Builders of small indoor robots, moving props and micro winches need a very light hobby servo for continuous rotation. A pulse signal sets direction and speed, and the output turns endlessly either way. It must drop into existing brackets and take the horns and receiver sockets that users already own. Loads are mostly light, but wheels jam, so full torque must be held for a few seconds. Use is dry and indoors. Users must be able to correct the stop point without opening the servo.

The buyer moulds small plastic parts and assembles electromechanical modules by hand with simple presses. Its moulds open in a straight line only, and broad walls under about 1 mm do not fill reliably.

| Item | Target or limit |
|---|---|
| Volume | 300,000 a year |
| Works cost | US$4.00 |
| Mass with plug, without the lead's wires | 2.9 g |
| Torque for a few seconds | 59 mN·m at 6 V (0.6 kg at 10 mm); 44 mN·m at 4.8 V |
| Lasting torque | 15 mN·m |
| Free speed at 6 V | 143 rpm |
| Supply | 4.8 to 6.0 V DC, at most 3 W |
| Signal | 900 to 2,100 µs at 50 Hz; 1,500 µs stops |
| Bracket | cut-out 20.0 x 8.4 mm; two 1.4 mm screws, 23.6 mm apart |
| Depth behind bracket face, without lead | 13 mm |
| Height overall; length overall | 24 mm; 31 mm |
| Horn | 20 serrations, 3.9 mm over the tips, up to 2.5 mm deep; 1.4 x 4 mm self-tapping screw |
| Lead | at least 120 mm; three-way plug, 2.54 mm pitch, for 0.64 mm square pins |

# The design

The bracket decides most of this servo. A cut-out 8.4 mm wide leaves a case of 8.0 mm once film and clearance are taken off, and everything that turns must fit across it. The hard load case is a jammed wheel at 6 V: 59 mN·m for seconds. The lasting load is a quarter of that.

**A motor and 234:1 in 8 mm**

I start with the motor. A 7 mm can with 0.1 mm of room would leave 0.45 mm of plastic on each side, and a strip nearly 4 mm wide under 1.05 mm, which this maker can't count on filling. A 6 mm can leaves about 0.9 mm, in a strip less than half as wide. I buy a coreless motor, 6 x 10 mm, wound for 34,000 rpm at 6 V, with 20 ohm and 15 mA idle. Its constant is (6 - 0.015 x 20) / 3,560 rad/s = 1.6 mN·m/A. With 1 ohm of bridge, shunt and lead in series, it stalls at 6 / 21 = 0.29 A and gives 1.6 x (0.286 - 0.015) = 0.43 mN·m.

Speed asks for 34,000 / 143 = 238:1 at most. I settle on 234:1. At an assumed 90% per stage, five stages give 0.433 x 234 x 0.9^5 = 60 mN·m.

Would four stages do? Shared evenly they need 3.9:1 each, so the last becomes 8:31 teeth. In a wheel of 6.3 mm that means a module of about 0.19. I estimate 63 MPa at the last tooth roots of the five-stage train at stall, with that stage at 8:18 and module 0.3. Root stress goes with force over module, so over the same face the finer teeth would see about 1.43 times as much, or 90 MPa. Even the 0.96 mm of height that a dropped stage frees would only bring that down to about 67 MPa. Acetal yields near 65 MPa and PEEK near 100. PEEK would carry four stages, then, but with finer teeth at the output, where the axle gives by 0.05 mm under load. Five stages it is, coarsening from module 0.15 at the motor to 0.3 at the output.

Even five stages are too much for acetal alone. Force over face and module is 24 / (2.85 x 0.3) = 28 N/mm² in the last mesh, 11 / (1.5 x 0.25) = 29 between gears 3 and 4, and 4.2 / (0.8 x 0.16) = 33 between gears 2 and 3, which makes up to 63 x 33 / 28 = 74 MPa. So gears 2, 3 and 4 and the output gear are of PEEK. Gear 1 drives gear 2 with only 1.4 / (0.8 x 0.15) = 12, or about 27 MPa, so it stays acetal, like the motor pinion.

Metal wheels would end the worry about teeth. But the output gear weighs about 0.13 g in PEEK and would weigh over six times that in brass, so it alone would add 0.7 g. Plastic also comes from the mould without gear cutting, which the cost aim needs.

Next, where the wheels stand. Put in a row on separate axes, the five centre distances add up to 19.7 mm, more than the whole case. So I fold the train. Gears 2 and 4 turn on one pin, 4.0 mm from the output axis, and gear 3 turns on the output's own axle, under the output gear. Gear 1 has a short pin of its own. Motor to output is then 11.7 mm. Gear 1 stands pinion down, which puts gear 2 lowest and lets the wheel of gear 4 pass over that of gear 1 with a nominal 0.16 mm between them. If end play takes gear 1 right up and gears 2 and 4 right down, these two wheels can rub, which is to be tested. If they drag, gear 4's wheel must lose 0.1 mm underneath.

The motor could lie flat under the gears, but its first mesh would have to turn a corner, and the depth of that mesh would follow the depth to which the motor is pressed. Upright, an error in press depth only slides a 1.55 mm pinion along a 0.8 mm wheel.

**Shafts held in thin plastic**

At stall the last mesh carries 60 / 2.54 mm = 24 N. The pin of gear 4 is 0.86 mm across and spans 6.7 mm from deck to cover. From this load alone it sees at most 24 x 1.54 x 5.16 / 6.7 = 28 N·mm, or about 460 MPa. That calls for hardened steel and support at both ends: 1.9 mm pressed into the deck and 1.1 mm in a socket of the cover.

The output axle can't reach the cover, because the horn screw comes down the same axis. The screw hole ends at 18.2 mm above the base and the axle at 17.7 mm. On its own the axle would bend 24 x 4.2³ / (3 x 200,000 x 0.027) = 0.11 mm. So the output gear also runs in the turret, a 4.0 mm journal in a 4.1 mm bore, which catches it after 0.05 mm. With both at their ±0.04 mm limits that becomes 0.09 mm, and the axle's foot sees up to 3 x 200,000 x 0.43 x 0.09 / 4.2² = 1,300 MPa, near the yield of hardened 420, so those limits must be tightened. A 4 x 7 mm ball bearing there would leave 0.45 mm of wall in a 7.9 mm turret, and it would cost more than the moulding around it. All bearings stay plain, with a trace of silicone grease.

Axle and pins are 420 stainless wire, hardened and ground. The axle is headed, and its knurled shank is pressed 3.75 mm deep into a boss under the deck. Its flange bears on the deck when a user pushes a horn on.

**Three mouldings and no screws**

At 300,000 a year the case is moulded, in ABS, as cover, body and bottom cap, all straight-pull with half a degree of draft on the main walls. The general wall is 1.05 mm. Wheels of 6.3 mm don't fit inside that, so the cover is hollowed to 0.75 mm beside them. Such narrow strips should still fill. In body and cap I thin the sides to 0.4 mm between ribs to save mass. The ribs may show as sink marks. None of these thin places is shown to fill yet, nor the turret's 0.84 mm wall: a trial mould must prove them, or they must be thickened, which adds mass.

Long corner screws would hold the case, but at the output end they would run through the corners of the board. Instead, four 1.1 mm pegs on the body press into hexagonal holes in the cover, 1.05 mm across the flats. A 5 mm band of PET sleeve, 0.08 mm thick, is shrunk round cover, body and cap, and an adhesive label sleeve covers the joint. Over the label the case measures 19.7 x 8.24 mm. The mounting lugs belong to the cover, so gear reactions at the top of the shafts go straight to the bracket.

**Stopping without a position sensor**

A potentiometer on the output would have a dead angle in every turn. I put a 3 mm trimmer under the board instead. It only sets the stop point, and a 1.6 mm hole in the base lets a screwdriver reach it. The board is 11.3 x 6.8 x 0.4 mm FR4 and lies in the joint of body and cap, beside the motor. It carries the controller, a MOSFET bridge good for 1.8 A and a current shunt. After a lasting overload the controller is to cut the current to 0.11 A. That leaves 21 mN·m at the output and at most 74 x 21 / 60 = 26 MPa in the teeth, under acetal's fatigue strength of about 30 MPa and well under PEEK's.

The lead is bought with its plug, about 130 mm from base to plug. It leaves through a notch in the cap, where a tongue of the body squeezes its 0.7 mm cores into a 0.5 mm gap. The motor's two leads run in a groove of the floor and loop up to the board.

**Building it**

Axle and pins are pressed into the body from above. The motor, with its acetal pinion already on, goes in from below against a lip. The board follows, its wires are soldered from the open side, and the cap closes the base. Then gears 2, 1, 3, 4 and the output gear are stacked, and the cover is pressed on. The pegs engage before the pins reach their sockets. Band and label pass over the plug and go on last. Getting at the gears means cutting the band, so a stripped servo is replaced.

**Against the brief**

- Volume: the processes suit it, and no moulding needs machining beyond drilled gates; the pace of hand assembly is to be tested.
- Works cost: not costed. Moulded gears, plain bearings and a case without screws serve it; the PEEK of four gears adds to it. All parts and the labour must be priced and added up against US$4.00 before release.
- Mass: missed. I estimate 3.3 g: motor 1.13, plug 0.32, gears 0.30, and case, shafts and board about 1.5. The walls that this maker can fill are the price. The buyer must say whether 3.3 g will do, or whether the case may come from a thin-wall moulder at a higher price, once it is worked out that thinner walls save the missing 0.4 g.
- Short torque: 60 mN·m at 6 V and 47 at 4.8 V by calculation. Both rest on 90% per stage and a cold winding. Stalled at 6 V, the 0.14 g coil heats by up to 1.6 W / (0.14 g x 0.385 J/gK) = 30 K a second and the torque sags, so 59 is missed within the first second: 30 K adds about 12% to the coil's resistance. At 4.8 V it heats by 19 K a second, and 44 is missed after about one. The motor needs a faster winding of lower resistance, worked out for a hot coil and the measured losses of the gears, with the controller holding the current to what 59 mN·m takes. How many seconds the coil stands is to be tested.
- Stalling: 63 to 74 MPa in the slow gears would leave acetal, which yields at 65, no reserve. PEEK yields near 100 MPa and keeps about a quarter in hand. But a sudden jam must also stop the coil, which holds up to 5 mJ at full speed: to stay within 60 mN·m, the output would have to spring by 2 x 5 / 60 = 0.17 rad. The peak must be worked out, and the teeth strengthened if it passes their yield. PEEK also costs more and needs a hotter mould and a melt near 380 °C, which this maker's machines must be shown to reach; whether it fills the fine teeth is to be tested. Long or repeated stalls can still wear or break teeth, and on a winch that drops the load, so how many they stand is to be tested too.
- Lasting torque: 21 mN·m against 15 with the present winding. The faster one gives less torque per ampere, so the 0.11 A must be raised to suit. It also depends on the controller's program; to be tested.
- Free speed: 145 rpm before gear drag. About 4 mA of extra drag current uses up the margin, so with the present winding it may fall a few rpm short. The faster one will raise it; to be tested.
- Power: met at stall with a cold coil, 6 x 0.29 = 1.7 W. A coil 100 K hotter takes about 1.4 times as much for the same torque, or 2.4 W, and gears at 88% per stage instead of 90% would make that 3 W, so the hot stall must be measured. A sudden reversal at full speed could briefly draw (6 + 5.7) / 21 = 0.56 A, or 3.3 W, so I have the controller brake the motor to a stop before it reverses it, which slows each reversal a little; to be tested.
- Supply range and signal: to be tested with the programmed board.
- Bracket: met, 19.7 x 8.24 mm in the cut-out of 20.0 x 8.4, with 1.6 mm holes 23.6 mm apart.
- Depth, height, length: met, at 11.8, 22.3 and 27.4 mm against 13, 24 and 31, with the band under the base counted in.
- Horn: met, with 20 serrations, 3.9 mm over the tips and 3.2 mm long, and a 4 mm screw hole. With a spline of 2.8 mm, the boss over the pin of gear 4 would stand only 2.4 mm below the tip, and a hub over 6 mm across would touch it at the full 2.5 mm depth. Now it stands 2.8 mm below, which clears the hub even when end play lets the output gear sink by 0.12 mm.
- Lead: met, about 130 mm against 120, with the specified plug.
- Use: the output turns endlessly, with no stop or sensor on it; dry rooms ask for no seals.
- Stop point: access is met, through the base; the trimmer's effect depends on the controller's program and is to be tested.

The model that follows still has the present winding. It can't be released before the faster one, the jam's peak and the cost are worked out, the journal's limits are tightened and the buyer has decided on the mass.

design.py (build123d, millimetres) builds the pieces and their assembly, and ends with product, the parts list, where each made piece names the folder of its shop programs. Its other words: bodies: what moves as one, the first standing still; joins: how the copies of a body hold; joints: a tree, each at 0 in the pose drawn; flexible: thin and springy; couples: gears, screws, belts and cables; cables: drawn only; order: each copy with the way it comes from, and how far; show: about six seconds of the product at work; set: formed after fitting; yearly: how many are made in a year; spec: the ratings, loads, sizes and flows of such a product; drives: what moves each axis; tools: tool points with their payload; tolerances: datums, sizes and fits that matter, by piece.

FILE: design.py
import math
from collections import namedtuple

from build123d import *

# Pieces of the servo: X along the case from its output end, Y across, Z up the output axis from the base.

# Case
CASE_L, CASE_W, CASE_H = 19.6, 8.0, 16.3  # at the cover's foot and at the joint of body and bottom cap; base to roof
MID = CASE_L / 2
SEAM = 11.7  # rim of the body and foot of the cover
DECK = 11.3  # floor of the gears, flush with the motor's face
JOINT = 4.4  # of body and bottom cap
CORNER, EDGE_R = 0.8, 0.3
DRAFT = 0.5
LEAN = math.tan(math.radians(DRAFT))
WALL = 1.05  # on these machines ABS fills less only in narrow strips

# Fits, on the diameter
SLIP, RUN, PLAY, LOOSE = 0.02, 0.04, 0.05, 0.1  # pins in the cover; gears on ground shafts; pilots; moulded seats
PIN_GRIP, KNURL_GRIP, PEG_GRIP, RIB_GRIP = 0.01, 0.02, 0.05, 0.09  # pins in the deck; axle and motor shaft; pegs on the flats of their holes; crush ribs
CENTRED, RUNNING, WIDE = [-0.03, 0.03], [-0.02, 0.04], [-0.04, 0.04]  # limits of moulded press holes; of the gears' bores; of the output's journal and axle seat
END_PLAY = 0.06  # at each of the three thrust faces on a shaft
LEAD_IN, POINT, ENTRY = 0.1, 0.15, 0.3  # chamfers: small bores; tips of shafts and teeth; foot of the output axle

# Gear train, 234:1, with rounded roots. Each mesh has 0.03 of backlash or more, and keeps a tooth in contact
# when its centres open by 0.055 (FINE) or 0.06 (the others)
Teeth = namedtuple("Teeth", "count shift tip_d")
Stage = namedtuple("Stage", "module pressure_angle centres pinion wheel")
CENTRES, PIN_CENTRES, MOTOR_CENTRES, ROOT_ROOM = 4.0, 4.15, 3.55, 0.05
FINE = Stage(0.15, 25, MOTOR_CENTRES, Teeth(10, 0.3, 1.88), Teeth(39, -1.31, 5.79))
SECOND = Stage(0.15, 20, PIN_CENTRES, Teeth(14, 0.7, 2.59), Teeth(41, -0.83, 6.3))
MEDIUM = Stage(0.16, 25, CENTRES, Teeth(12, 0.16, 2.31), Teeth(38, -0.38, 6.3))
COARSE = Stage(0.25, 20, CENTRES, Teeth(8, 0.28, 2.65), Teeth(23, 0.1, 6.3))
FINAL = Stage(0.3, 20, CENTRES, Teeth(8, 0.18, 3.16), Teeth(18, 0.03, 5.96))
ROOT_FILLET = 0.4  # its height, in modules
OUT_X = 4.05
PIN_A_X = OUT_X + CENTRES
PIN_B_X = PIN_A_X + PIN_CENTRES
MOTOR_X = PIN_B_X + MOTOR_CENTRES

# Gear cover
CREST_X, CREST_R, NOSE_H = 15.0, 6.0, 15.0  # the roof falls from the crest to the motor end
TURRET_H, LOBE_BLEND = 18.9, 3.0
TURRET_D, LOBE_D, TURRET_WALL = 7.9, 5.1, 0.84
BOSS_D, BOSS_H = 2.0, 0.5
LUG_SPAN, LUG_W, LUG_R, LUG_T = 27.4, 7.4, 3.0, 1.1
LUG_HOLE_D, LUG_PITCH = 1.6, 23.6
ROOF_Z, CEILING_Z = CASE_H - WALL, 18.0  # undersides of the roof and the turret
POCKET_D, GEAR_1_POCKET_D, POCKET_Z = 6.5, 6.1, 13.6  # the walls are hollowed beside the wheels; the pockets of gears 1 and 3 end there
POST = 1.4  # leg of the corner posts
PEG_D, PEG_L, PEG_HOLE_DEPTH = 1.1, 1.5, 2.4  # round pegs, pressed into hexagonal holes; they enter before the pins do

# Shafts: pressed into the deck; the cover's sockets slip over the pins and shut them in
BORE_D, SMALL_BORE_D = 0.9, 0.65  # of the gears; of gear 1
PIN_FOOT, PIN_A_L, PIN_B_L = 9.4, 9.7, 6.0
PIN_FLOOR = 9.15  # the pins are pressed to height, and the room under them takes up the scatter of their length
PIN_A_D, PIN_B_D = BORE_D - RUN, SMALL_BORE_D - RUN
PIN_BOSS_D, SOCKET_BOSS_D, SOCKET_BOSS_Z, PIN_END_ROOM = 2.8, 1.8, 14.3, 0.05
AXLE_D, AXLE_FOOT, AXLE_TOP = BORE_D - RUN, 7.1, 17.7
SHANK_D, COLLAR_D, AXLE_BOSS_D, AXLE_BOSS_Z = 1.6, 1.5, 3.6, 6.9
FLANGE_D, FLANGE_T, FLANGE_Z = 2.3, 0.4, 10.85  # sunk in the deck, which bears the push of fitting a horn

# Gears: faces, and the heights at which they stand; gear 1 stands pinion down
HUB_D, HUB_H, GEAR_1_HUB_D = 1.5, 0.1, 1.7
GEAR_1_FACE, GEAR_2_FACE, GEAR_3_FACE, GEAR_4_FACE = 0.8, 0.8, 0.8, 1.5
STEP = END_PLAY + HUB_H  # from one wheel to the next above it
GEAR_2_Z = DECK + END_PLAY
GEAR_3_Z = GEAR_2_Z + GEAR_2_FACE + STEP
GEAR_4_Z = GEAR_3_Z + GEAR_3_FACE + STEP
OUTPUT_Z = GEAR_4_Z + GEAR_4_FACE + STEP
GEAR_1_TOP = SOCKET_BOSS_Z - 2 * END_PLAY
GEAR_1_HUB_H = GEAR_1_TOP - GEAR_3_Z - HUB_H - GEAR_1_FACE
TOP_THRUST, THRUST_D, THRUST_H = CEILING_Z - END_PLAY, 4.7, 0.05
OUTPUT_FACE = TOP_THRUST - THRUST_H - OUTPUT_Z - HUB_H
CORING_OD, CORING_ID, CORING_DEPTH, GEAR_4_CORING = 3.4, 2.0, 1.0, 0.6  # in the backs of the two thick wheels
GATE_R, GATE_GROOVE_W, GATE_GROOVE_DEPTH = 1.7, 0.7, 0.35  # the gates on the back of gear 2 run free in a groove of the deck
PINION_Z, PINION_HUB_D, PINION_HUB_H, PINION_FACE, PINION_BORE_L = 11.7, 1.8, 0.6, 1.55, 0.95  # it stops on the end of the shaft

# Output
JOURNAL_D, JOURNAL_PLAY = 4.0, 0.1
SPLINE_D, SPLINE_TOP = 3.9, 22.2  # a wide hub, 2.5 deep, clears the boss over pin A
SPLINE_ROOT_D, SPLINE_TEETH = 3.65, 20
SCREW_PILOT_D, SCREW_DEPTH = 1.1, 4.0  # for a 1.4 x 4 self-tapping horn screw
HORN_R = 10.0  # arm at which the torque is rated

# Inside of body and bottom cap
UNDER_DECK = DECK - WALL
INNER_R, INNER_CORNER = 0.3, 0.45
SKIN, BAY_W, BAY_PITCH, BAY_X, BAYS = 0.4, 1.1, 2.2, 2.05, 6  # thin bays in the sides, between ribs of the full wall
END_BAY_W, END_BAY_Y = 0.9, 1.8  # on both sides of the tongue
SEAT_Z, SEAT_WALL = 8.8, 0.7
RIB_D, RIBS = 0.4, 6
STOP_X, STOP_D = 14.2, 5.0  # the lip on which the motor stops
COVER_GATE_X, COVER_GATE_D, GATE_NOTCH_DEPTH = 18.9, 0.7, 0.5  # a notch in the rim takes the cover's gate, so that the cover seats
NOTCH_W, TONGUE_T, LEAD_GAP = 2.3, 1.15, 0.5  # the tongue closes the notch and squeezes the lead by a quarter
LIP_W, LIP_T = 0.3, 0.4  # the notch's lips keep the tongue from bending away
GROOVE_X, GROOVE_L, GROOVE_W, GROOVE_PITCH = 10.45, 15.6, 1.2, 2.3  # the floor is as thin in three grooves; the middle one takes the motor's leads
TRIM_HOLE_D = 1.6  # for a screwdriver to the potentiometer

# Coreless motor, stock size 6 x 10 without its nose; its leads leave the back
MOTOR_D, MOTOR_L, CAN_L, CAN_T = 6.0, 10.0, 8.8, 0.25
NOSE_D, NOSE_L = 2.0, 0.3
SHAFT_D, BUSH_PLAY, ROTOR_END, ROTOR_PLAY = 0.7, 0.02, 9.5, 0.03
KNURL_D, KNURL_L, KNURL_TEETH = 0.75, 0.4, 10
MAGNET_D, MAGNET_L, BUSH_D = 4.0, 6.3, 1.4
COIL_OD, COIL_ID, COIL_L, COIL_DROP, COIL_FLANGE, COMMUTATOR_D = 5.1, 4.4, 7.0, 0.6, 0.6, 1.4
END_CAP_L, MOTOR_CHAMFER = 2.0, 0.2
BRUSH_L, BRUSH_REACH, BRUSH_T, BRUSH_H, BRUSH_DROP, BRUSH_ANGLE = 2.7, 2.4, 0.1, 0.4, 9.1, 11
OUTLET_R, OUTLET_SIZE = 2.1, 1.2  # the opening for the leads
MOTOR_ROOM_D = MOTOR_D + LOOSE

# Control board, which lies in the joint; its pads are measured from BOARD_X
BOARD_X, BOARD_X0, BOARD_X1, BOARD_W, BOARD_T, BOARD_R = 0.6, 0.6, 11.9, 6.8, 0.4, 0.5
BOARD_Z, BOARD_ROOM = JOINT - BOARD_T / 2, 0.1  # room on each side
PAD_PITCH, PAD_HOLE_D = 1.05, 0.45
LEAD_PADS = [(1.55, k * PAD_PITCH) for k in (-1, 0, 1)]  # ground, supply, signal
MOTOR_PADS = [(10.95, k * 0.55) for k in (-1, 1)]

# Potentiometer: a 3 mm trimmer under the board, which sets the stop point and holds it by its own friction
POT_X, POT_L, POT_W, POT_H = 5.0, 3.4, 3.6, 0.6
WIPER_D, WIPER_T, TRIM_SLOT_L, TRIM_SLOT = 3.0, 0.6, 2.2, 0.5
TAG_L, TAG_W, TAG_Y = 0.3, 0.8, 1.0
POT_TAGS = [(i * (POT_L + TAG_L) / 2, j * TAG_Y) for i, j in ((1, -1), (-1, 0), (1, 1))]  # +3V3, wiper, ground

# Heat-shrunk band that holds the case shut, and the label over it
BAND_X0, BAND_X1, BAND_T = 7.3, 12.3, 0.08
BAND_TOP_X0, BAND_TOP_X1 = 9.2, 11.2  # its edges where it is drawn over the lobe
BAND_SKIRT_R, BAND_EDGE_R = 3.5, 8.5
LABEL_Z0, LABEL_Z1, LABEL_T = 0.3, 11.2, 0.04
LABEL_R = CORNER
LABEL_L, LABEL_W = CASE_L, CASE_W + 2 * BAND_T  # inside

# Lead, and JR servo plug: 2.54 pitch, for 0.64 square pins
WIRE_D, INNER_WIRE_D = 0.7, 0.35
LEAD_X = TONGUE_T + LEAD_GAP / 2  # where the lead leaves the base
PLUG_PITCH = 2.54
PLUG_L, PLUG_W, PLUG_T = 14.2, 8.0, 2.6
PLUG_NOSE_L, PLUG_NOSE_W, PLUG_NOSE_T = 9.2, 7.6, 2.4
PLUG_CHAMFER, PLUG_FRONT, MOUTH, MOUTH_FLARE = 0.35, 0.6, 0.9, 0.3
CHANNEL_W, CHANNEL_H = 1.8, 1.6
WINDOW_Y0, WINDOW_Y1, WINDOW_DEPTH = 3.3, 8.4, 0.4
FINGER_W, FINGER_TIP, BARB_L, BARB_H = 1.25, 5.4, 0.9, 0.4
CONTACT_W, CONTACT_H, BRIDGE_END, CONTACT_T = 1.4, 1.55, 5.3, 0.15
BRIDGE_Y = 4.2
CRIMP_Y, CRIMP_L, CONTACT_END = 8.4, 1.6, 11.6

AXIS_Z = LABEL_W / 2 + LABEL_T
SERVO = Location((0, 0, AXIS_Z), (90, 0, 0))
PLUG = Location((46.5, -13.4, PLUG_T - PLUG_NOSE_T / 2), (0, 0, 2))
LEAD_FAN = 0.4  # the outer cores lean in so far where they leave the plug
# The middle core of the lead: x, y, z, and the lead's twist from standing on edge
LEAD_ROUTE = [
    (0.5, 3.0, 4.2, 20), (-1.0, 6.9, 4.1, 25), (-1.6, 10.5, 3.9, 20), (-2.3, 16.8, 3.2, 10), (-3.9, 26.6, 2.3, 5), (-4.6, 37.0, 1.5, 0),
    (-2.6, 44.8, 1.1, 0), (1.9, 49.8, 1.1, 0), (7.8, 53.1, 1.1, 0), (12.0, 52.9, 1.1, 0), (19.6, 49.5, 1.1, 5), (27.3, 47.2, 1.1, 10),
    (32.9, 44.2, 1.1, 15), (37.7, 39.2, 1.1, 20), (41.0, 32.8, 1.1, 30), (40.8, 26.6, 1.1, 45), (42.4, 18.9, 1.1, 75), (44.6, 9.3, 1.3, 90),
]
# The motor's leads: x, y, z, and their heading in x and z
MOTOR_WIRE_ROUTE = [(12.4, 0.35, 0.9, -1, 0), (10.4, 0.4, 1.35, -1, 0.3), (9.3, 0.7, 2.2, 0, 1), (10.4, 0.7, 3.0, 1, 0.1)]

ON_FLOOR = (Align.CENTER, Align.CENTER, Align.MIN)
HANGING = (Align.CENTER, Align.CENTER, Align.MAX)
PEGS = [(MID + i * (CASE_L / 2 - WALL), j * (CASE_W / 2 - WALL)) for i in (-1, 1) for j in (-1, 1)]
BRUSHES = [Pos(0, 0, -BRUSH_DROP) * Rot(flip, 0, 0) * Rot(0, 0, BRUSH_ANGLE) for flip in (0, 180)]
# Each gear pin: x, diameter, length, the mouth of its socket in the cover, and the face on which its boss stands
PINS = [(PIN_A_X, PIN_A_D, PIN_A_L, CEILING_Z, TURRET_H), (PIN_B_X, PIN_B_D, PIN_B_L, SOCKET_BOSS_Z, CASE_H)]
PLUG_WAYS = [k * PLUG_PITCH for k in (-1, 0, 1)]


def level(z, x=0.0):
    return Plane(origin=(x, 0, z))


def underside(z, x=0.0):
    return Plane(origin=(x, 0, z), x_dir=(1, 0, 0), z_dir=(0, 0, -1))


def polar(radius, angle):
    return radius * math.cos(angle), radius * math.sin(angle)


def rims(builder, d):
    """The full circles of that diameter."""
    return builder.edges().filter_by(GeomType.CIRCLE).filter_by(lambda e: e.is_closed and abs(2 * e.radius - d) < 0.001)


def sleeve(outer_d, inner_d, z0, z1):
    with BuildPart() as tube:
        with BuildSketch(level(z0)):
            Circle(outer_d / 2)
            Circle(inner_d / 2, mode=Mode.SUBTRACT)
        extrude(amount=z1 - z0)
    return tube.part


def toothed(stage, teeth, mate, phase):
    """Involute outline, deep enough for the mate's tips; phase is the place of the first tooth, in pitches from the X axis."""
    alpha, pitch = math.radians(stage.pressure_angle), 2 * math.pi / teeth.count
    base = stage.module * teeth.count / 2 * math.cos(alpha)
    tip, root = teeth.tip_d / 2, stage.centres - mate.tip_d / 2 - ROOT_ROOM

    def half(radius):
        roll = math.acos(min(base / radius, 1))
        return (math.pi / 2 + 2 * teeth.shift * math.tan(alpha)) / teeth.count + math.tan(alpha) - alpha - math.tan(roll) + roll

    start = max(base, root + ROOT_FILLET * stage.module)
    radii = [start + (tip - start) * (k / 4) ** 1.5 for k in range(5)]
    edges = []
    for k in range(teeth.count):
        at = (k + phase) * pitch
        for side in (-1, 1):
            edges.append(Edge.make_spline([Vector(polar(r, at + side * half(r))) for r in radii]))
            edges.append(Edge.make_bezier(*(polar(r, at + side * a) for r, a in ((start, half(start)), (root, half(start)), (root, pitch / 2)))))
        edges.append(Edge.make_three_point_arc(*(polar(tip, at + side * half(tip)) for side in (-1, 0, 1))))
    outline = Face(Wire(edges))
    return outline if outline.normal_at().Z > 0 else -outline


def pinion_outline(stage):
    return toothed(stage, stage.pinion, stage.wheel, 0)


def wheel_outline(stage):
    return toothed(stage, stage.wheel, stage.pinion, 0.5)


def turret_outline(inset):
    """The turret and its lobe over pin A."""
    with BuildSketch() as plan:
        with Locations((OUT_X, 0)):
            Circle(TURRET_D / 2 - inset)
        with Locations((PIN_A_X, 0)):
            Circle(LOBE_D / 2 - inset)
        fillet([v for v in plan.vertices() if abs(v.Y) > 1], LOBE_BLEND + inset)
    return plan.sketch


def roof_outline(inset):
    """The cover seen from the side: a flat roof, a round crest and the slope to the motor end."""
    slope = (CASE_H - NOSE_H) / (CASE_L - CREST_X)
    crest_x = CREST_X - inset * math.tan(math.atan(slope) / 2)
    top, end = CASE_H - inset, CASE_L + 1
    with BuildSketch(Plane.XZ) as side:
        Polygon((-1, SEAM - 1), (end, SEAM - 1), (end, top - slope * (end - crest_x)), (crest_x, top), (-1, top), align=None)
        fillet(side.vertices().sort_by_distance((crest_x, top, 0))[0], CREST_R - inset)
    return side.sketch


def chamber_outline():
    """The room of the gears at the seam, between the corner posts."""
    with BuildSketch() as plan:
        with Locations((MID, 0)):
            Rectangle(CASE_L - 2 * WALL, CASE_W - 2 * WALL)
        chamfer(plan.vertices(), POST)
    return plan.sketch


def make_gear_cover():
    with BuildPart() as room:
        extrude(level(SEAM) * chamber_outline(), CASE_H - SEAM, taper=DRAFT)
        extrude(roof_outline(WALL), CASE_W, both=True, mode=Mode.INTERSECT)
        for x, d, top in ((OUT_X, POCKET_D, POCKET_Z), (PIN_A_X, POCKET_D, ROOF_Z), (PIN_B_X, GEAR_1_POCKET_D, POCKET_Z)):
            with Locations((x, 0, SEAM)):
                Cone(d / 2, d / 2 - LEAN * (top - SEAM), top - SEAM, align=ON_FLOOR)
        extrude(level(POCKET_Z) * turret_outline(TURRET_WALL), CEILING_Z - POCKET_Z, taper=DRAFT)
        with Locations((PIN_B_X, 0, SOCKET_BOSS_Z)):
            Cylinder(SOCKET_BOSS_D / 2, ROOF_Z - SOCKET_BOSS_Z, align=ON_FLOOR, mode=Mode.SUBTRACT)
    with BuildPart() as turret:
        extrude(level(ROOF_Z) * turret_outline(0), TURRET_H - ROOF_Z)
        fillet(turret.edges().group_by(Axis.Z)[-1], EDGE_R)
    with BuildPart() as lugs:
        with BuildSketch(level(SEAM, MID)):
            RectangleRounded(LUG_SPAN, LUG_W, LUG_R)
        extrude(amount=LUG_T)
        fillet(lugs.edges().group_by(Axis.Z)[-1], EDGE_R / 2)
        with Locations((MID - LUG_PITCH / 2, 0), (MID + LUG_PITCH / 2, 0)):
            Hole(LUG_HOLE_D / 2)
    with BuildPart() as cover:
        with BuildSketch(level(SEAM, MID)):
            RectangleRounded(CASE_L, CASE_W, CORNER)
        extrude(amount=TURRET_H - SEAM, taper=DRAFT)
        extrude(roof_outline(0), CASE_W, both=True, mode=Mode.INTERSECT)
        fillet([e for e in cover.edges() if e.bounding_box().min.Z > SEAM + LUG_T], EDGE_R)
        add([turret.part, lugs.part])
        for x, *_, z in PINS:
            with Locations((x, 0, z)):
                Cylinder(BOSS_D / 2, BOSS_H, align=ON_FLOOR)
            fillet(cover.edges(Select.LAST).group_by(Axis.Z)[-1], EDGE_R / 2)
        add(room.part, mode=Mode.SUBTRACT)
        with Locations(underside(CEILING_Z, OUT_X)):
            CounterSinkHole((JOURNAL_D + JOURNAL_PLAY) / 2, (JOURNAL_D + JOURNAL_PLAY) / 2 + LEAD_IN, WALL, 90)
        for x, d, length, mouth, _ in PINS:
            with Locations(underside(mouth, x)):
                CounterSinkHole((d + SLIP) / 2, (d + SLIP) / 2 + LEAD_IN, PIN_FOOT + length + PIN_END_ROOM - mouth, 90)
        with BuildSketch(level(SEAM)):
            with Locations(*PEGS):
                RegularPolygon((PEG_D - PEG_GRIP) / 2, 6, major_radius=False)
        extrude(amount=PEG_HOLE_DEPTH, mode=Mode.SUBTRACT)
        with Locations(*[(x, y, SEAM) for x, y in PEGS]):
            Cone(PEG_D / 2 + LEAD_IN, PEG_D / 2 - LEAD_IN, 2 * LEAD_IN, align=ON_FLOOR, mode=Mode.SUBTRACT)
    return cover.part


def pinion_teeth(stage, face):
    """Chamfered at their free end, so that they slide into mesh."""
    tip = stage.pinion.tip_d / 2 - POINT
    with BuildPart() as teeth:
        extrude(pinion_outline(stage), face)
        Cone(tip + face, tip, face, align=ON_FLOOR, mode=Mode.INTERSECT)
    return teeth.part


def compound_gear(wheel, face, pinion, pinion_face):
    """Thrust hub, wheel and pinion, one above the other."""
    teeth = pinion_teeth(pinion, pinion_face)
    with BuildPart() as gear:
        Cylinder(HUB_D / 2, HUB_H, align=ON_FLOOR)
        extrude(level(HUB_H) * wheel_outline(wheel), face)
        add(level(HUB_H + face) * teeth)
        with Locations(underside(0)):
            CounterSinkHole(BORE_D / 2, BORE_D / 2 + LEAD_IN, HUB_H + face + pinion_face, 90)
    return gear.part


def make_gear_1():
    """It has a thrust hub at each end: the pinion's keeps the teeth clear of the motor."""
    length, teeth = GEAR_1_TOP - GEAR_2_Z, pinion_teeth(SECOND, GEAR_2_FACE + STEP)
    with BuildPart() as gear:
        Cylinder(GEAR_1_HUB_D / 2, GEAR_1_HUB_H, align=ON_FLOOR)
        extrude(level(GEAR_1_HUB_H) * wheel_outline(FINE), GEAR_1_FACE)
        add(level(GEAR_1_HUB_H + GEAR_1_FACE) * teeth)
        with Locations((0, 0, length)):
            Cylinder(HUB_D / 2, 2 * HUB_H, align=HANGING)
            CounterSinkHole(SMALL_BORE_D / 2, SMALL_BORE_D / 2 + POINT, length, 90)
    return gear.part


def make_gear_2():
    return compound_gear(SECOND, GEAR_2_FACE, MEDIUM, STEP + GEAR_3_FACE)


def make_gear_3():
    return compound_gear(MEDIUM, GEAR_3_FACE, COARSE, STEP + GEAR_4_FACE)


def make_gear_4():
    solid, coring = compound_gear(COARSE, GEAR_4_FACE, FINAL, TOP_THRUST - GEAR_4_Z - HUB_H - GEAR_4_FACE), sleeve(CORING_OD, CORING_ID, 0, HUB_H + GEAR_4_CORING)
    with BuildPart() as gear:
        add(solid)
        add(coring, mode=Mode.SUBTRACT)
    return gear.part


def make_motor_pinion():
    teeth = pinion_teeth(FINE, PINION_FACE)
    with BuildPart() as pinion:
        Cylinder(PINION_HUB_D / 2, PINION_HUB_H, align=ON_FLOOR)
        add(level(PINION_HUB_H) * teeth)
        with Locations(underside(0)):
            CounterSinkHole((SHAFT_D - KNURL_GRIP) / 2, SHAFT_D / 2 + LEAD_IN, PINION_BORE_L, 90)
    return pinion.part


def make_output_gear():
    teeth_top, shoulder, neck, top = HUB_H + OUTPUT_FACE, TOP_THRUST - OUTPUT_Z, TURRET_H + END_PLAY - OUTPUT_Z, SPLINE_TOP - OUTPUT_Z
    coring = sleeve(CORING_OD, CORING_ID, 0, HUB_H + CORING_DEPTH)
    with BuildPart() as spline:
        with BuildSketch(level(neck)):
            Polygon(*[polar((SPLINE_ROOT_D if k % 3 == 2 else SPLINE_D) / 2, (k // 3 + (0, 0.3, 0.65)[k % 3]) * 2 * math.pi / SPLINE_TEETH) for k in range(3 * SPLINE_TEETH)], align=None)
        extrude(amount=top - neck)
        with Locations((0, 0, top)):  # lead-in for the horn
            Cone(SPLINE_ROOT_D / 2 - LEAD_IN + top, SPLINE_ROOT_D / 2 - LEAD_IN, top, align=HANGING, mode=Mode.INTERSECT)
    with BuildPart() as gear:
        Cylinder(HUB_D / 2, HUB_H, align=ON_FLOOR)
        extrude(level(HUB_H) * wheel_outline(FINAL), OUTPUT_FACE)
        with Locations((0, 0, teeth_top)):
            Cylinder(THRUST_D / 2, shoulder - teeth_top, align=ON_FLOOR)
            Cylinder(JOURNAL_D / 2, neck - teeth_top, align=ON_FLOOR)
        add(spline.part)
        add(coring, mode=Mode.SUBTRACT)
        with Locations(underside(0)):
            CounterSinkHole(BORE_D / 2, BORE_D / 2 + LEAD_IN, top, 90)
        with Locations((0, 0, top)):
            CounterSinkHole(SCREW_PILOT_D / 2, SCREW_PILOT_D / 2 + LEAD_IN, SCREW_DEPTH, 90)
    return gear.part


def gear_pin(d, length):
    with BuildPart() as pin:
        Cylinder(d / 2, length, align=ON_FLOOR)
        chamfer(pin.edges().filter_by(GeomType.CIRCLE), POINT)
    return pin.part


def make_long_pin():
    return gear_pin(PIN_A_D, PIN_A_L)


def make_short_pin():
    return gear_pin(PIN_B_D, PIN_B_L)


def make_output_axle():
    """Its knurled shank is pressed into the deck's boss, down to the flange. It carries gear 3 on its shoulder, and the output gear."""
    with BuildPart() as axle:
        Cylinder(AXLE_D / 2, AXLE_TOP - AXLE_FOOT, align=ON_FLOOR)
        Cylinder(COLLAR_D / 2, GEAR_3_Z - END_PLAY - AXLE_FOOT, align=ON_FLOOR)
        Cylinder(SHANK_D / 2, FLANGE_Z - AXLE_FOOT, align=ON_FLOOR)
        with Locations((0, 0, FLANGE_Z - AXLE_FOOT)):
            Cylinder(FLANGE_D / 2, FLANGE_T, align=ON_FLOOR)
        chamfer(axle.edges().sort_by(Axis.Z)[0], ENTRY)
        chamfer(axle.edges().sort_by(Axis.Z)[-1], POINT)
    return axle.part


def shell(end, inset=0.0):
    """The case's outline, drawn with its draft from the joint up or down to the height end."""
    with BuildPart() as block:
        with BuildSketch(Plane(origin=(MID, 0, JOINT), z_dir=(0, 0, end - JOINT), x_dir=(1, 0, 0))):
            RectangleRounded(CASE_L - 2 * inset, CASE_W - 2 * inset, INNER_CORNER if inset else CORNER)
        extrude(amount=abs(end - JOINT), taper=DRAFT)
    return block.part


def bays(end):
    """The room of the thin bays in both sides, from the joint up or down to the height end."""
    with BuildPart() as room:
        with BuildSketch(Plane(origin=(BAY_X, 0, JOINT), z_dir=(0, 0, end - JOINT), x_dir=(1, 0, 0))):
            with GridLocations(BAY_PITCH, 0, BAYS, 1, align=(Align.MIN, Align.CENTER)):
                Rectangle(BAY_W, CASE_W - 2 * SKIN)
        extrude(amount=abs(end - JOINT), taper=DRAFT)
    return room.part


def tongue_bar(start, step, end, width):
    """A bar of T section from the joint down to the base: narrow between the lips, and wide from step to end."""
    with BuildPart() as bar:
        with BuildSketch(underside(JOINT)):
            side = [(start, width / 2 - LIP_W), (step, width / 2 - LIP_W), (step, width / 2), (end, width / 2)]
            Polygon(*[(x, -y) for x, y in side], *side[::-1], align=None)
        extrude(amount=JOINT, taper=DRAFT)
    return bar.part


def board_rebate():
    with BuildPart() as rebate:
        with BuildSketch(level(BOARD_Z, BOARD_X + (BOARD_X0 + BOARD_X1) / 2)):
            RectangleRounded(BOARD_X1 - BOARD_X0 + 2 * BOARD_ROOM, BOARD_W + 2 * BOARD_ROOM, BOARD_R)
        extrude(amount=BOARD_T + BOARD_ROOM)
    return rebate.part


def make_body():
    outside, inside, rebate, chamber = shell(SEAM), shell(UNDER_DECK, WALL), board_rebate(), chamber_outline()
    tongue, thin = tongue_bar(0, LIP_T + PLAY, TONGUE_T, NOTCH_W - LOOSE), bays(UNDER_DECK)
    with BuildPart() as room:
        add(inside)
        add(Pos(TONGUE_T - WALL, 0) * inside, mode=Mode.INTERSECT)  # the end wall is as thick as its tongue
        fillet(room.edges().group_by(Axis.Z)[-1], INNER_R)
        add(thin)
        with BuildSketch(level(JOINT, SKIN + WALL / 2)):
            with Locations((0, -END_BAY_Y), (0, END_BAY_Y)):
                Rectangle(WALL, END_BAY_W)
        extrude(amount=UNDER_DECK - JOINT, taper=DRAFT)
        with BuildSketch(level(SEAT_Z)):  # the motor's seat and the pins' bosses
            with Locations((MOTOR_X - MOTOR_D / 2 - SEAT_WALL, 0)):
                Rectangle(CASE_L, CASE_W, align=(Align.MIN, Align.CENTER))
            with Locations((PIN_A_X, 0), (PIN_B_X, 0)):
                Circle(PIN_BOSS_D / 2)
        extrude(amount=UNDER_DECK - SEAT_Z, mode=Mode.SUBTRACT)
        with Locations((OUT_X, 0, AXLE_BOSS_Z)):
            Cone(AXLE_BOSS_D / 2, AXLE_BOSS_D / 2 + LEAN * (DECK - AXLE_BOSS_Z), DECK - AXLE_BOSS_Z, align=ON_FLOOR, mode=Mode.SUBTRACT)
        with Locations((MOTOR_X, 0, JOINT)):
            Cone(MOTOR_ROOM_D / 2 + LEAN * (SEAT_Z - JOINT), MOTOR_ROOM_D / 2, SEAT_Z - JOINT, align=ON_FLOOR)
    with BuildPart() as body:
        add(outside)
        add([room.part, rebate], mode=Mode.SUBTRACT)
        with BuildSketch(level(DECK)):  # the deck lies under the rim
            add(chamber)
            with Locations((PIN_A_X, 0)):
                Circle(POCKET_D / 2)
            with Locations((STOP_X, 0)):
                Rectangle(CASE_L, CASE_W, align=(Align.MIN, Align.CENTER), mode=Mode.SUBTRACT)
            with Locations((MOTOR_X, 0)):
                Circle(STOP_D / 2)
        extrude(amount=SEAM - DECK, mode=Mode.SUBTRACT)
        with BuildSketch(level(DECK, PIN_A_X)):
            Circle(GATE_R + GATE_GROOVE_W / 2)
            Circle(GATE_R - GATE_GROOVE_W / 2, mode=Mode.SUBTRACT)
        extrude(amount=-GATE_GROOVE_DEPTH, mode=Mode.SUBTRACT)
        with BuildSketch(level(SEAM)):
            SlotCenterPoint((COVER_GATE_X - WALL, 0), (COVER_GATE_X, 0), COVER_GATE_D + LOOSE)
        extrude(amount=-GATE_NOTCH_DEPTH, mode=Mode.SUBTRACT)
        with Locations((MOTOR_X, 0, SEAT_Z)):
            Cylinder(MOTOR_ROOM_D / 2, DECK - SEAT_Z, align=ON_FLOOR, mode=Mode.SUBTRACT)
            with PolarLocations((MOTOR_D - RIB_GRIP + RIB_D) / 2, RIBS, 180 / RIBS):  # crush ribs with a pointed lead-in
                Cone(LEAD_IN / 2, RIB_D / 2, RIB_D, align=ON_FLOOR)
                with Locations((0, 0, RIB_D)):
                    Cylinder(RIB_D / 2, DECK - SEAT_Z - RIB_D, align=ON_FLOOR)
        with Locations((OUT_X, 0, DECK)):
            Hole((FLANGE_D + PLAY) / 2, DECK - FLANGE_Z)
        with Locations((OUT_X, 0, FLANGE_Z)):
            CounterSinkHole((SHANK_D - KNURL_GRIP) / 2, SHANK_D / 2 + LEAD_IN, FLANGE_Z - AXLE_BOSS_Z, 90)
        for x, d, *_ in PINS:
            with Locations((x, 0, DECK)):
                CounterSinkHole((d - PIN_GRIP) / 2, (d - PIN_GRIP) / 2 + LEAD_IN, DECK - PIN_FLOOR, 90)
        with Locations(*[(x, y, SEAM) for x, y in PEGS]):
            Cylinder(PEG_D / 2, PEG_L, align=ON_FLOOR)
        chamfer(body.edges().group_by(Axis.Z)[-1], 2 * LEAD_IN)
        add(tongue)
        chamfer(body.edges().group_by(Axis.Z)[0].sort_by(Axis.X)[-1], 2 * LEAD_IN)  # rides onto the lead
    return body.part


def cap_outside():
    block = shell(0)
    with BuildPart() as outside:
        add(block)
        fillet(outside.edges().group_by(Axis.Z)[0], EDGE_R)
    return outside.part


def make_bottom_cap():
    outside, inside, rebate = cap_outside(), shell(WALL, WALL), board_rebate()
    notch, thin = tongue_bar(-WALL, LIP_T, TONGUE_T + LEAD_GAP, NOTCH_W), bays(WALL)
    with BuildPart() as room:
        add(inside)
        add(thin)
        with Locations((MOTOR_X, 0, WALL)):
            Cone(MOTOR_ROOM_D / 2, MOTOR_ROOM_D / 2 + LEAN * (JOINT - WALL), JOINT - WALL, align=ON_FLOOR)
    with BuildPart() as cap:
        add(outside)
        add([room.part, rebate, notch], mode=Mode.SUBTRACT)
        with BuildSketch(level(WALL, GROOVE_X)):
            with GridLocations(0, GROOVE_PITCH, 1, 3):
                SlotOverall(GROOVE_L, GROOVE_W)
        extrude(amount=SKIN - WALL, mode=Mode.SUBTRACT)
        with Locations(underside(0, BOARD_X + POT_X)):
            CounterSinkHole(TRIM_HOLE_D / 2, TRIM_HOLE_D / 2 + LEAD_IN, WALL, 90)
    return cap.part


def make_control_board():
    with BuildPart() as board:
        with BuildSketch(level(0, (BOARD_X0 + BOARD_X1) / 2)):
            RectangleRounded(BOARD_X1 - BOARD_X0, BOARD_W, BOARD_R)
        extrude(amount=BOARD_T)
        with Locations(*LEAD_PADS, *MOTOR_PADS):
            Hole(PAD_HOLE_D / 2)
    return board.part


def band_room(grow):
    """What the band shrinks onto: the case, and a cone from the roof up to the lobe."""
    with BuildPart() as room:
        with BuildSketch(Plane.YZ.offset(OUT_X)) as section:
            half = CASE_W / 2 + grow
            side = [(half - LEAN * (JOINT + grow), -grow), (half, JOINT), (half, SEAM), (half - LEAN * (CASE_H + grow - SEAM), CASE_H + grow)]
            Polygon(*side, *[(-y, z) for y, z in side[::-1]], align=None)
            fillet(section.vertices().filter_by(lambda v: not WALL < v.Y < ROOF_Z), EDGE_R + grow)
        extrude(amount=MOTOR_X - OUT_X)
        with BuildSketch(level(CASE_H, BAND_TOP_X1 - BAND_SKIRT_R - EDGE_R)):
            Circle(BAND_SKIRT_R + grow)
        with BuildSketch(level(TURRET_H + grow, PIN_A_X)):
            Circle(LOBE_D / 2 + grow)
        loft()
    return room.part


def make_band():
    skin, room = band_room(BAND_T), band_room(0)
    with BuildPart() as band:
        add(skin)
        add(room, mode=Mode.SUBTRACT)
        with BuildSketch(Plane.XZ):
            Polygon((BAND_X0, -1), (BAND_X1, -1), (BAND_X1, SPLINE_TOP), (BAND_TOP_X0, SPLINE_TOP), (BAND_TOP_X0, TURRET_H - EDGE_R), (BAND_X0, CASE_H + EDGE_R), align=None)
        extrude(amount=CASE_W, both=True, mode=Mode.INTERSECT)
        with Locations((BAND_TOP_X1 + BAND_EDGE_R, 0, CASE_H - 2 * EDGE_R)):
            Cylinder(BAND_EDGE_R, 1, align=ON_FLOOR, mode=Mode.SUBTRACT)
    return band.part


def make_label():
    with BuildPart() as label:
        with BuildSketch(level(LABEL_Z0, MID)):
            RectangleRounded(LABEL_L + 2 * LABEL_T, LABEL_W + 2 * LABEL_T, LABEL_R + LABEL_T)
            RectangleRounded(LABEL_L, LABEL_W, LABEL_R, mode=Mode.SUBTRACT)
        extrude(amount=LABEL_Z1 - LABEL_Z0)
    return label.part


# The parts of the bought motor: its front face lies on z = 0.
def make_motor_can():
    with BuildPart() as can:
        Cylinder(MOTOR_D / 2, CAN_L, align=HANGING)
        fillet(can.edges().group_by(Axis.Z)[-1], CAN_T)
        Cylinder(NOSE_D / 2, NOSE_L, align=ON_FLOOR)
        with Locations((0, 0, -CAN_T)):
            Cylinder(MOTOR_D / 2 - CAN_T, CAN_L, align=HANGING, mode=Mode.SUBTRACT)
        Hole(BUSH_D / 2)
    return can.part


def make_motor_bush():
    """Its inner end is the thrust face for the coil's flange."""
    return sleeve(BUSH_D, SHAFT_D + BUSH_PLAY, ROTOR_PLAY + COIL_FLANGE - COIL_DROP - COIL_L, NOSE_L)


def make_motor_magnet():
    return sleeve(MAGNET_D, BUSH_D, -CAN_T - MAGNET_L, -CAN_T)


def make_motor_coil():
    """Cup winding on its flange, with the commutator."""
    with BuildPart() as coil:
        with Locations((0, 0, -COIL_DROP)):
            Cylinder(COIL_OD / 2, COIL_L, align=HANGING)
            Cylinder(COMMUTATOR_D / 2, ROTOR_END - COIL_DROP, align=HANGING)
            Cylinder(COIL_ID / 2, COIL_L - COIL_FLANGE, align=HANGING, mode=Mode.SUBTRACT)
        Hole(SHAFT_D / 2)
    return coil.part


def make_motor_shaft():
    with BuildPart() as shaft:
        with Locations((0, 0, -ROTOR_END)):
            Cylinder(SHAFT_D / 2, ROTOR_END + PINION_Z + PINION_BORE_L - DECK, align=ON_FLOOR)
        chamfer(shaft.edges().filter_by(GeomType.CIRCLE), LEAD_IN)
        with BuildSketch(level(PINION_Z + POINT - DECK)):
            Polygon(*[polar((SHAFT_D - KNURL_GRIP if k % 2 else KNURL_D) / 2, k * math.pi / KNURL_TEETH) for k in range(2 * KNURL_TEETH)], align=None)
        extrude(amount=KNURL_L)
    return shaft.part


def make_motor_brush():
    """A leaf that lies on the commutator; its lead is soldered to its root."""
    with BuildPart() as brush:
        with Locations((-BRUSH_REACH, COMMUTATOR_D / 2, 0)):
            Box(BRUSH_L, BRUSH_T, BRUSH_H, align=(Align.MIN, Align.MIN, Align.CENTER))
    return brush.part


def make_motor_end_cap():
    brush = make_motor_brush()
    with BuildPart() as cap:
        with Locations((0, 0, -MOTOR_L)):
            Cylinder(MOTOR_D / 2 - CAN_T, END_CAP_L, align=ON_FLOOR)
            Cylinder(MOTOR_D / 2, MOTOR_L - CAN_L, align=ON_FLOOR)
        chamfer(cap.edges().group_by(Axis.Z)[0], MOTOR_CHAMFER)
        with Locations((0, 0, -ROTOR_END - ROTOR_PLAY)):
            Cylinder(MAGNET_D / 2, END_CAP_L, align=ON_FLOOR, mode=Mode.SUBTRACT)
        add([place * brush for place in BRUSHES], mode=Mode.SUBTRACT)
        with Locations((-OUTLET_R, 0, -BRUSH_DROP - BRUSH_H / 2)):
            Box(OUTLET_SIZE, OUTLET_SIZE, OUTLET_SIZE, align=HANGING, mode=Mode.SUBTRACT)
    return cap.part


# The parts of the bought potentiometer: the face that is soldered lies on z = 0.
def make_potentiometer():
    with BuildPart() as pot:
        Box(POT_L, POT_W, POT_H, align=HANGING)
        chamfer(pot.edges().filter_by(Axis.Z).group_by(Axis.X)[0], POT_H)
    return pot.part


def make_potentiometer_wiper():
    with BuildPart() as wiper:
        with Locations((0, 0, -POT_H)):
            Cylinder(WIPER_D / 2, WIPER_T, align=HANGING)
        chamfer(rims(wiper, WIPER_D).sort_by(Axis.Z)[0], POINT)
        with BuildSketch(level(-POT_H - WIPER_T)):
            Rectangle(TRIM_SLOT_L, TRIM_SLOT)
            Rectangle(TRIM_SLOT, TRIM_SLOT_L)
        extrude(amount=TRIM_SLOT, mode=Mode.SUBTRACT)
    return wiper.part


def make_potentiometer_tag():
    with BuildPart() as tag:
        Box(TAG_L, TAG_W, POT_H, align=HANGING)
        fillet(tag.edges().filter_by(Axis.Y).group_by(Axis.Z)[0], LEAD_IN)
    return tag.part


# The parts of the bought plug: X across, Y back from its mouths, Z up from its middle.
def make_plug_housing():
    ahead = (Align.CENTER, Align.MIN, Align.CENTER)
    with BuildPart() as plug:
        Box(PLUG_NOSE_W, PLUG_NOSE_L, PLUG_NOSE_T, align=ahead)
        chamfer(plug.edges().filter_by(Axis.Y).group_by(Axis.Z)[0], PLUG_CHAMFER)  # polarity key
        with Locations((0, PLUG_NOSE_L, (PLUG_NOSE_T - PLUG_T) / 2)):
            Box(PLUG_W, PLUG_L - PLUG_NOSE_L, PLUG_T, align=ahead)
        fillet(plug.edges().filter_by(Axis.Y).group_by(Axis.Z)[-1], LEAD_IN)
        with BuildSketch(Plane.XZ.offset(-PLUG_FRONT)):
            with Locations(*[(x, 0) for x in PLUG_WAYS]):
                Rectangle(CHANNEL_W, CHANNEL_H)
        extrude(amount=-PLUG_L, mode=Mode.SUBTRACT)
        for x in PLUG_WAYS:
            for y, size in ((0, MOUTH + 2 * MOUTH_FLARE), (MOUTH_FLARE, MOUTH), (PLUG_FRONT, MOUTH)):
                with BuildSketch(Plane.XZ.offset(-y)):
                    with Locations((x, 0)):
                        Rectangle(size, size)
            loft(ruled=True, mode=Mode.SUBTRACT)
        with Locations((0, WINDOW_Y0, PLUG_NOSE_T / 2)):
            Box(2 * PLUG_PITCH + CHANNEL_W, WINDOW_Y1 - WINDOW_Y0, 2 * WINDOW_DEPTH, align=ahead, mode=Mode.SUBTRACT)
        top, under = PLUG_NOSE_T / 2, CHANNEL_H / 2
        for x in PLUG_WAYS:  # latch fingers
            with BuildSketch(Plane.YZ.offset(x)):
                Polygon((FINGER_TIP, under - BARB_H), (FINGER_TIP + BARB_L, under), (WINDOW_Y1, under), (WINDOW_Y1, top), (FINGER_TIP + BARB_L, top), (FINGER_TIP, top - BARB_H / 2), align=None)
            extrude(amount=FINGER_W / 2, both=True)
    return plug.part


def make_plug_contact():
    ahead = (Align.CENTER, Align.MIN, Align.MIN)
    with BuildPart() as contact:
        with Locations((0, PLUG_FRONT, -CHANNEL_H / 2)):
            Box(CONTACT_W, CONTACT_END - PLUG_FRONT, CONTACT_H, align=ahead)
        fillet(contact.edges().filter_by(Axis.Y), 1.5 * CONTACT_T)
        with Locations((0, 0, CONTACT_T - CHANNEL_H / 2)):
            Box(CONTACT_W - 2 * CONTACT_T, PLUG_L, CONTACT_H - 2 * CONTACT_T, align=ahead, mode=Mode.SUBTRACT)
        for y0, y1 in ((BRIDGE_Y - CONTACT_T, BRIDGE_Y), (BRIDGE_END, CRIMP_Y)):  # open between the bridge and the crimp
            with Locations((0, y0, 0)):
                Box(PLUG_PITCH, y1 - y0, PLUG_T, align=ahead, mode=Mode.SUBTRACT)
        with Locations((0, 0, 0)):  # seam of the folded socket
            Box(CONTACT_T, BRIDGE_Y, PLUG_T, align=ahead, mode=Mode.SUBTRACT)
        with Locations((0, CRIMP_Y, CONTACT_T - CHANNEL_H / 2)):
            Box(CONTACT_W - 2 * CONTACT_T, CRIMP_L, CONTACT_H - 2 * CONTACT_T, align=ahead)
    return contact.part


def spot(place, x, y, z):
    return [round(v, 3) for v in (place * Pos(x, y, z)).position]


def way(place, x, y, z):
    return [round(v, 3) for v in ((place * Pos(x, y, z)).position - place.position).normalized()]


def stop_at(place, point, heading):
    return ["case", spot(place, *point), way(place, *heading)]


def lead_wire(k, finish):
    """One core of the flat lead, from its pad to its contact; k counts across the lead from the middle core."""
    through = [stop_at(BOARD, (*LEAD_PADS[k + 1], 0), (0, 0, -1)), stop_at(SERVO, (LEAD_X, k * WIRE_D, WALL / 2), (0, 0, -1))]
    middle = [Vector(spot(SERVO, LEAD_X, 0, 0)), *(Vector(row[:3]) for row in LEAD_ROUTE), Vector(spot(PLUG, 0, PLUG_L, 0))]
    for before, here, after, row in zip(middle, middle[1:], middle[2:], LEAD_ROUTE):
        heading = ((here - before).normalized() + (after - here).normalized()).normalized()
        outward, twist = Vector(0, 0, 1).cross(heading).normalized(), math.radians(row[3])
        across = Vector(0, 0, math.cos(twist)) + outward * math.sin(twist)
        through.append(["case", [round(v, 2) for v in here + across * k * WIRE_D], [round(v, 3) for v in heading]])
    through += [stop_at(PLUG, (k * (PLUG_PITCH - LEAD_FAN), PLUG_L, 0), (k * LEAD_FAN / 2, -1, 0)), stop_at(PLUG, (k * PLUG_PITCH, CRIMP_Y + CRIMP_L, 0), (0, -1, 0))]
    return {"d": WIRE_D, "finish": finish, "through": through}


def motor_wire(side, finish):
    """From its brush through the groove in the floor, and in a slack loop to its pad."""
    through = [stop_at(MOTOR, (-OUTLET_R, side * INNER_WIRE_D, -BRUSH_DROP - BRUSH_H / 2), (-0.2, 0, -1))]
    through += [stop_at(SERVO, (x, side * y, z), (dx, 0, dz)) for x, y, z, dx, dz in MOTOR_WIRE_ROUTE]
    return {"d": INNER_WIRE_D, "finish": finish, "through": [*through, stop_at(BOARD, (*MOTOR_PADS[side > 0], 0), (0, 0, 1))]}


def hinge(name, x):
    return {"name": name, "type": "hinge", "on": "case", "moves": name, "at": spot(SERVO, x, 0, DECK), "axis": UP}


def mesh(follows, drive, stage, pinion, wheel):
    return {"follows": follows, "drive": drive, "ratio": -stage.wheel.count / stage.pinion.count, "between": [pinion, wheel]}


def motor_part(material, finish, grams):
    return {"bought": "coreless motor 6 x 10 with leads, knurled shaft 0.7, N48H magnet, 6 V, 34000 rpm, 20 ohm, 15 mA idle, 0.3 A stalled", "material": material, "finish": finish, "grams": grams}


def pot_part(material, finish, grams):
    return {"bought": "SMD trimmer potentiometer 3 mm, 5k linear, cross slot, TC33X size", "material": material, "finish": finish, "grams": grams}


def plug_part(material, finish, grams):
    return {"bought": "JR servo lead with plug, 3 way, 2.54 pitch, supply 4.8 to 6 V DC, 3 A", "material": material, "finish": finish, "grams": grams}


def limits(x, d, z, band=CENTRED):
    """The limits of a round face, named by its diameter and a point on its axis."""
    return {"at": [round(x, 2), 0, round(z, 2)], "d": round(d, 2), "size": band}


def acetal(folder):
    return {"folder": folder, "material": "acetal (POM)", "finish": "#f3eeee plastic"}


def peek(folder):
    """For the gears whose teeth bear more at stall than acetal stands."""
    return {"folder": folder, "material": "PEEK", "finish": "#c9b08a plastic"}

MOTOR = SERVO * Pos(MOTOR_X, 0, DECK)
BOARD = SERVO * Pos(BOARD_X, 0, BOARD_Z)
POT = BOARD * Pos(POT_X, 0, 0)
UP, DOWN = way(SERVO, 0, 0, 1), way(SERVO, 0, 0, -1)
MOTOR_STATOR = ["Motor can-1", "Motor bush-1", "Motor magnet-1", "Motor end cap-1", "Motor brush-1", "Motor brush-2"]
MOTOR_ROTOR = ["Motor shaft-1", "Motor coil-1"]
POT_TAG_COPIES = ["Potentiometer tag-1", "Potentiometer tag-2", "Potentiometer tag-3"]
POT_PARTS = ["Potentiometer-1", "Potentiometer wiper-1", *POT_TAG_COPIES]
PLUG_PARTS = ["Plug housing-1", "Plug contact-1", "Plug contact-2", "Plug contact-3"]

product = {
    "name": "Sub-micro continuous-rotation servo",
    "yearly": 300000,
    "pieces": {
        "Gear cover": {"folder": "gear_cover", "material": "ABS", "finish": "#6f7fb4 clear plastic"},
        "Body": {"folder": "body", "material": "ABS", "finish": "#23263a plastic"},
        "Bottom cap": {"folder": "bottom_cap", "material": "ABS", "finish": "#23263a plastic"},
        "Output gear": peek("output_gear"),
        "Gear 4": peek("gear_4"),
        "Gear 3": peek("gear_3"),
        "Gear 2": peek("gear_2"),
        "Gear 1": acetal("gear_1"),
        "Motor pinion": acetal("motor_pinion"),
        "Long pin": {"folder": "long_pin", "material": "stainless steel 420", "finish": "stainless steel"},
        "Short pin": {"folder": "short_pin", "material": "stainless steel 420", "finish": "stainless steel"},
        "Output axle": {"folder": "output_axle", "material": "stainless steel 420", "finish": "stainless steel"},
        "Control board": {"folder": "control_board", "material": "FR4", "finish": "green"},
        "Label": {"folder": "label", "material": "PET", "finish": "#45b070 plastic", "flexible": True},
        "Band": {"folder": "band", "material": "PET", "finish": "clear", "set": True},
        "Motor can": motor_part("steel, nickel plated", "nickel", 0.35),
        "Motor bush": motor_part("brass", "brass", 0.065),
        "Motor magnet": motor_part("neodymium", "dark grey paint", 0.5),
        "Motor end cap": motor_part("PBT", "black plastic", 0.04),
        "Motor brush": motor_part("phosphor bronze", "gold", 0.001),
        "Motor coil": motor_part("copper", "copper", 0.14),
        "Motor shaft": motor_part("stainless steel", "steel", 0.035),
        "Potentiometer": pot_part("alumina ceramic", "white plastic", 0.025),
        "Potentiometer wiper": pot_part("stainless steel", "steel", 0.01),
        "Potentiometer tag": pot_part("brass", "tin", 0.001),
        "Plug housing": plug_part("PBT", "#3b3942 plastic", 0.17),
        "Plug contact": plug_part("phosphor bronze", "gold", 0.05),
    },
    "bodies": {
        "case": ["Body-1"],
        "output": ["Output gear-1"],
        "gear 4": ["Gear 4-1"],
        "gear 3": ["Gear 3-1"],
        "gear 2": ["Gear 2-1"],
        "gear 1": ["Gear 1-1"],
        "rotor": [*MOTOR_ROTOR, "Motor pinion-1"],
    },
    # The cap is located by the tongue, the board and the motor; the shrunk band straps cover, body and cap together.
    "joins": [
        ["Motor pinion-1", "Motor shaft-1", "press"],  # on the knurl
        ["Motor can-1", "Body-1", "press"],  # on crush ribs
        ["Output axle-1", "Body-1", "press"],  # on the knurl
        ["Long pin-1", "Body-1", "press"],
        ["Short pin-1", "Body-1", "press"],
        ["Gear cover-1", "Body-1", "press"],  # on the four pegs
        *[[tag, "Control board-1", "solder"] for tag in POT_TAG_COPIES],
        ["Label-1", "Body-1", "glue"],
        ["Label-1", "Bottom cap-1", "glue"],
        ["Label-1", "Band-1", "glue"],
    ],
    "tolerances": {
        "Motor pinion": {"features": [limits(0, SHAFT_D - KNURL_GRIP, PINION_BORE_L / 2)]},
        "Gear 2": {"features": [limits(0, BORE_D, GEAR_2_FACE, RUNNING)]},
        "Output gear": {"features": [limits(0, BORE_D, CORING_DEPTH, RUNNING), limits(0, JOURNAL_D, (CEILING_Z + TURRET_H) / 2 - OUTPUT_Z, WIDE)]},
        "Body": {"features": [limits(OUT_X, SHANK_D - KNURL_GRIP, PIN_FOOT, WIDE), *[limits(x, d - PIN_GRIP, UNDER_DECK) for x, d, *_ in PINS]]},
        "Gear cover": {"features": [limits(OUT_X, JOURNAL_D + JOURNAL_PLAY, (CEILING_Z + TURRET_H) / 2, WIDE)]},
    },
    "joints": [hinge("output", OUT_X), hinge("gear 4", PIN_A_X), hinge("gear 3", OUT_X), hinge("gear 2", PIN_A_X), hinge("gear 1", PIN_B_X), hinge("rotor", MOTOR_X)],
    "couples": [
        mesh("gear 4", "output", FINAL, "Gear 4-1", "Output gear-1"),
        mesh("gear 3", "gear 4", COARSE, "Gear 3-1", "Gear 4-1"),
        mesh("gear 2", "gear 3", MEDIUM, "Gear 2-1", "Gear 3-1"),
        mesh("gear 1", "gear 2", SECOND, "Gear 1-1", "Gear 2-1"),
        mesh("rotor", "gear 1", FINE, "Motor pinion-1", "Gear 1-1"),
    ],
    # Stalled at 6 V, behind 1 ohm of bridge, shunt and lead, the motor takes 0.29 A and gives 0.43 mN m: x 234 x 0.9 a stage is 60 mN m (47 at 4.8 V).
    # 34000 rpm gives 0.07 s for 60 degrees. At stall the PEEK teeth bear 63 to 74 MPa, under their yield of about 100; long stalling can still wear them.
    "drives": [{"joint": "output", "by": ["Motor can-1", "Motor shaft-1"], "rated": 0.044, "peak": 0.059, "speed": 857, "brake": False}],
    # The horn is not drawn: the tool point is its hole at 10 mm, and the payload is what the servo just holds there at 6 V
    "tools": [{"on": "Output gear-1", "at": spot(SERVO, OUT_X - HORN_R, 0, SPLINE_TOP), "payload_kg": 0.6}],
    # VIN: 4.8 to 6 V, 0.3 A stalled, from the plug by the red and black cores to J1; it feeds the MOSFET bridge U3 (1.8 A, interlocked) and the regulator U2.
    # +3V3: from U2, 5 mA, for the controller U1, the logic of U3 and the potentiometer RV1, which sets the stop point.
    # Signal: 900 to 2100 us at 50 Hz, by the white core to J1 and through R1 to U1; 1500 us is the stop command, at which U3 brakes the motor. It also brakes it to a stop before each reversal.
    # With no signal, U1's pull-up holds the line high and the motor stands.
    # Motor: from U3 by its two leads at M1. U1 reads its current at the shunt R2, and turns a lasting overload down to 0.11 A (0.25 W, 21 mN m, at most 26 MPa in the teeth).
    # U1 is placed ready programmed; its program is not part of this design
    "cables": [
        lead_wire(-1, "#2b2528 plastic"),
        lead_wire(0, "#e8503c plastic"),
        lead_wire(1, "#f1ecec plastic"),
        motor_wire(1, "red plastic"),
        motor_wire(-1, "blue plastic"),
    ],
    "order": [
        {"put": ["Body-1"]},
        {"put": ["Output axle-1"], "from": UP, "travel": 8},
        {"put": ["Long pin-1", "Short pin-1"], "from": UP, "travel": 10},
        {"group": "motor", "steps": [{"put": MOTOR_STATOR + MOTOR_ROTOR}, {"put": ["Motor pinion-1"], "from": UP, "travel": 4}]},
        {"group": "board", "steps": [{"put": ["Control board-1"]}, {"put": POT_PARTS, "from": DOWN, "travel": 4}]},
        {"put": ["@motor"], "from": DOWN, "travel": 16},  # its leads face the board
        {"put": ["@board"], "from": DOWN, "travel": 8},  # the five wires are soldered to its open side
        {"put": ["Bottom cap-1"], "from": DOWN, "travel": 8},
        {"put": ["Gear 2-1"], "from": UP, "travel": 10},
        {"put": ["Gear 1-1"], "from": UP, "travel": 10},
        {"put": ["Gear 3-1"], "from": UP, "travel": 10},
        {"put": ["Gear 4-1"], "from": UP, "travel": 10},
        {"put": ["Output gear-1"], "from": UP, "travel": 10},  # teeth, bores and journal then get a trace of silicone grease
        {"put": ["Gear cover-1"], "from": UP, "travel": 14},
        {"put": ["Band-1"], "from": [-1, 0, 0], "travel": 20},
        {"put": ["Label-1"], "from": DOWN, "travel": 14},
        {"put": PLUG_PARTS, "from": [0, 0, 1], "travel": 10},  # it comes on the lead, and band and label pass over it
    ],
    "show": [
        {"move": {"output": 360}, "seconds": 2.5, "steady": True},
        {"move": {"output": 360}, "seconds": 0.5},
        {"move": {"output": -360}, "seconds": 2, "steady": True},
        {"move": {"output": 0}, "seconds": 1},
    ],
    "spec": {"grams": 2.9, "volts": 6, "watts": 3, "loads": [{"joint": "output", "newton_metres": 0.059}]},
}

if __name__ == "__main__":
    brush, tag, contact = make_motor_brush(), make_potentiometer_tag(), make_plug_contact()
    assembly = Compound(children=[
        SERVO * make_body(),  # Body-1
        SERVO * make_gear_cover(),  # Gear cover-1
        SERVO * make_bottom_cap(),  # Bottom cap-1
        SERVO * make_band(),  # Band-1
        SERVO * make_label(),  # Label-1
        SERVO * Pos(OUT_X, 0, OUTPUT_Z) * make_output_gear(),  # Output gear-1
        SERVO * Pos(PIN_A_X, 0, GEAR_4_Z) * Rot(0, 0, 180) * make_gear_4(),  # Gear 4-1
        SERVO * Pos(OUT_X, 0, GEAR_3_Z) * make_gear_3(),  # Gear 3-1
        SERVO * Pos(PIN_A_X, 0, GEAR_2_Z) * make_gear_2(),  # Gear 2-1
        SERVO * Pos(PIN_B_X, 0, GEAR_1_TOP) * Rot(180, 0, 0) * make_gear_1(),  # Gear 1-1
        SERVO * Pos(MOTOR_X, 0, PINION_Z) * Rot(0, 0, 180) * make_motor_pinion(),  # Motor pinion-1
        SERVO * Pos(PIN_A_X, 0, PIN_FOOT) * make_long_pin(),  # Long pin-1
        SERVO * Pos(PIN_B_X, 0, PIN_FOOT) * make_short_pin(),  # Short pin-1
        SERVO * Pos(OUT_X, 0, AXLE_FOOT) * make_output_axle(),  # Output axle-1
        BOARD * make_control_board(),  # Control board-1
        MOTOR * make_motor_can(),  # Motor can-1
        MOTOR * make_motor_bush(),  # Motor bush-1
        MOTOR * make_motor_magnet(),  # Motor magnet-1
        MOTOR * make_motor_end_cap(),  # Motor end cap-1
        *[MOTOR * place * brush for place in BRUSHES],  # Motor brush
        MOTOR * make_motor_coil(),  # Motor coil-1
        MOTOR * make_motor_shaft(),  # Motor shaft-1
        POT * make_potentiometer(),  # Potentiometer-1
        POT * make_potentiometer_wiper(),  # Potentiometer wiper-1
        *[POT * Pos(x, y, 0) * tag for x, y in POT_TAGS],  # Potentiometer tag
        PLUG * make_plug_housing(),  # Plug housing-1
        *[PLUG * Pos(x, 0, 0) * contact for x in PLUG_WAYS],  # Plug contact
    ])
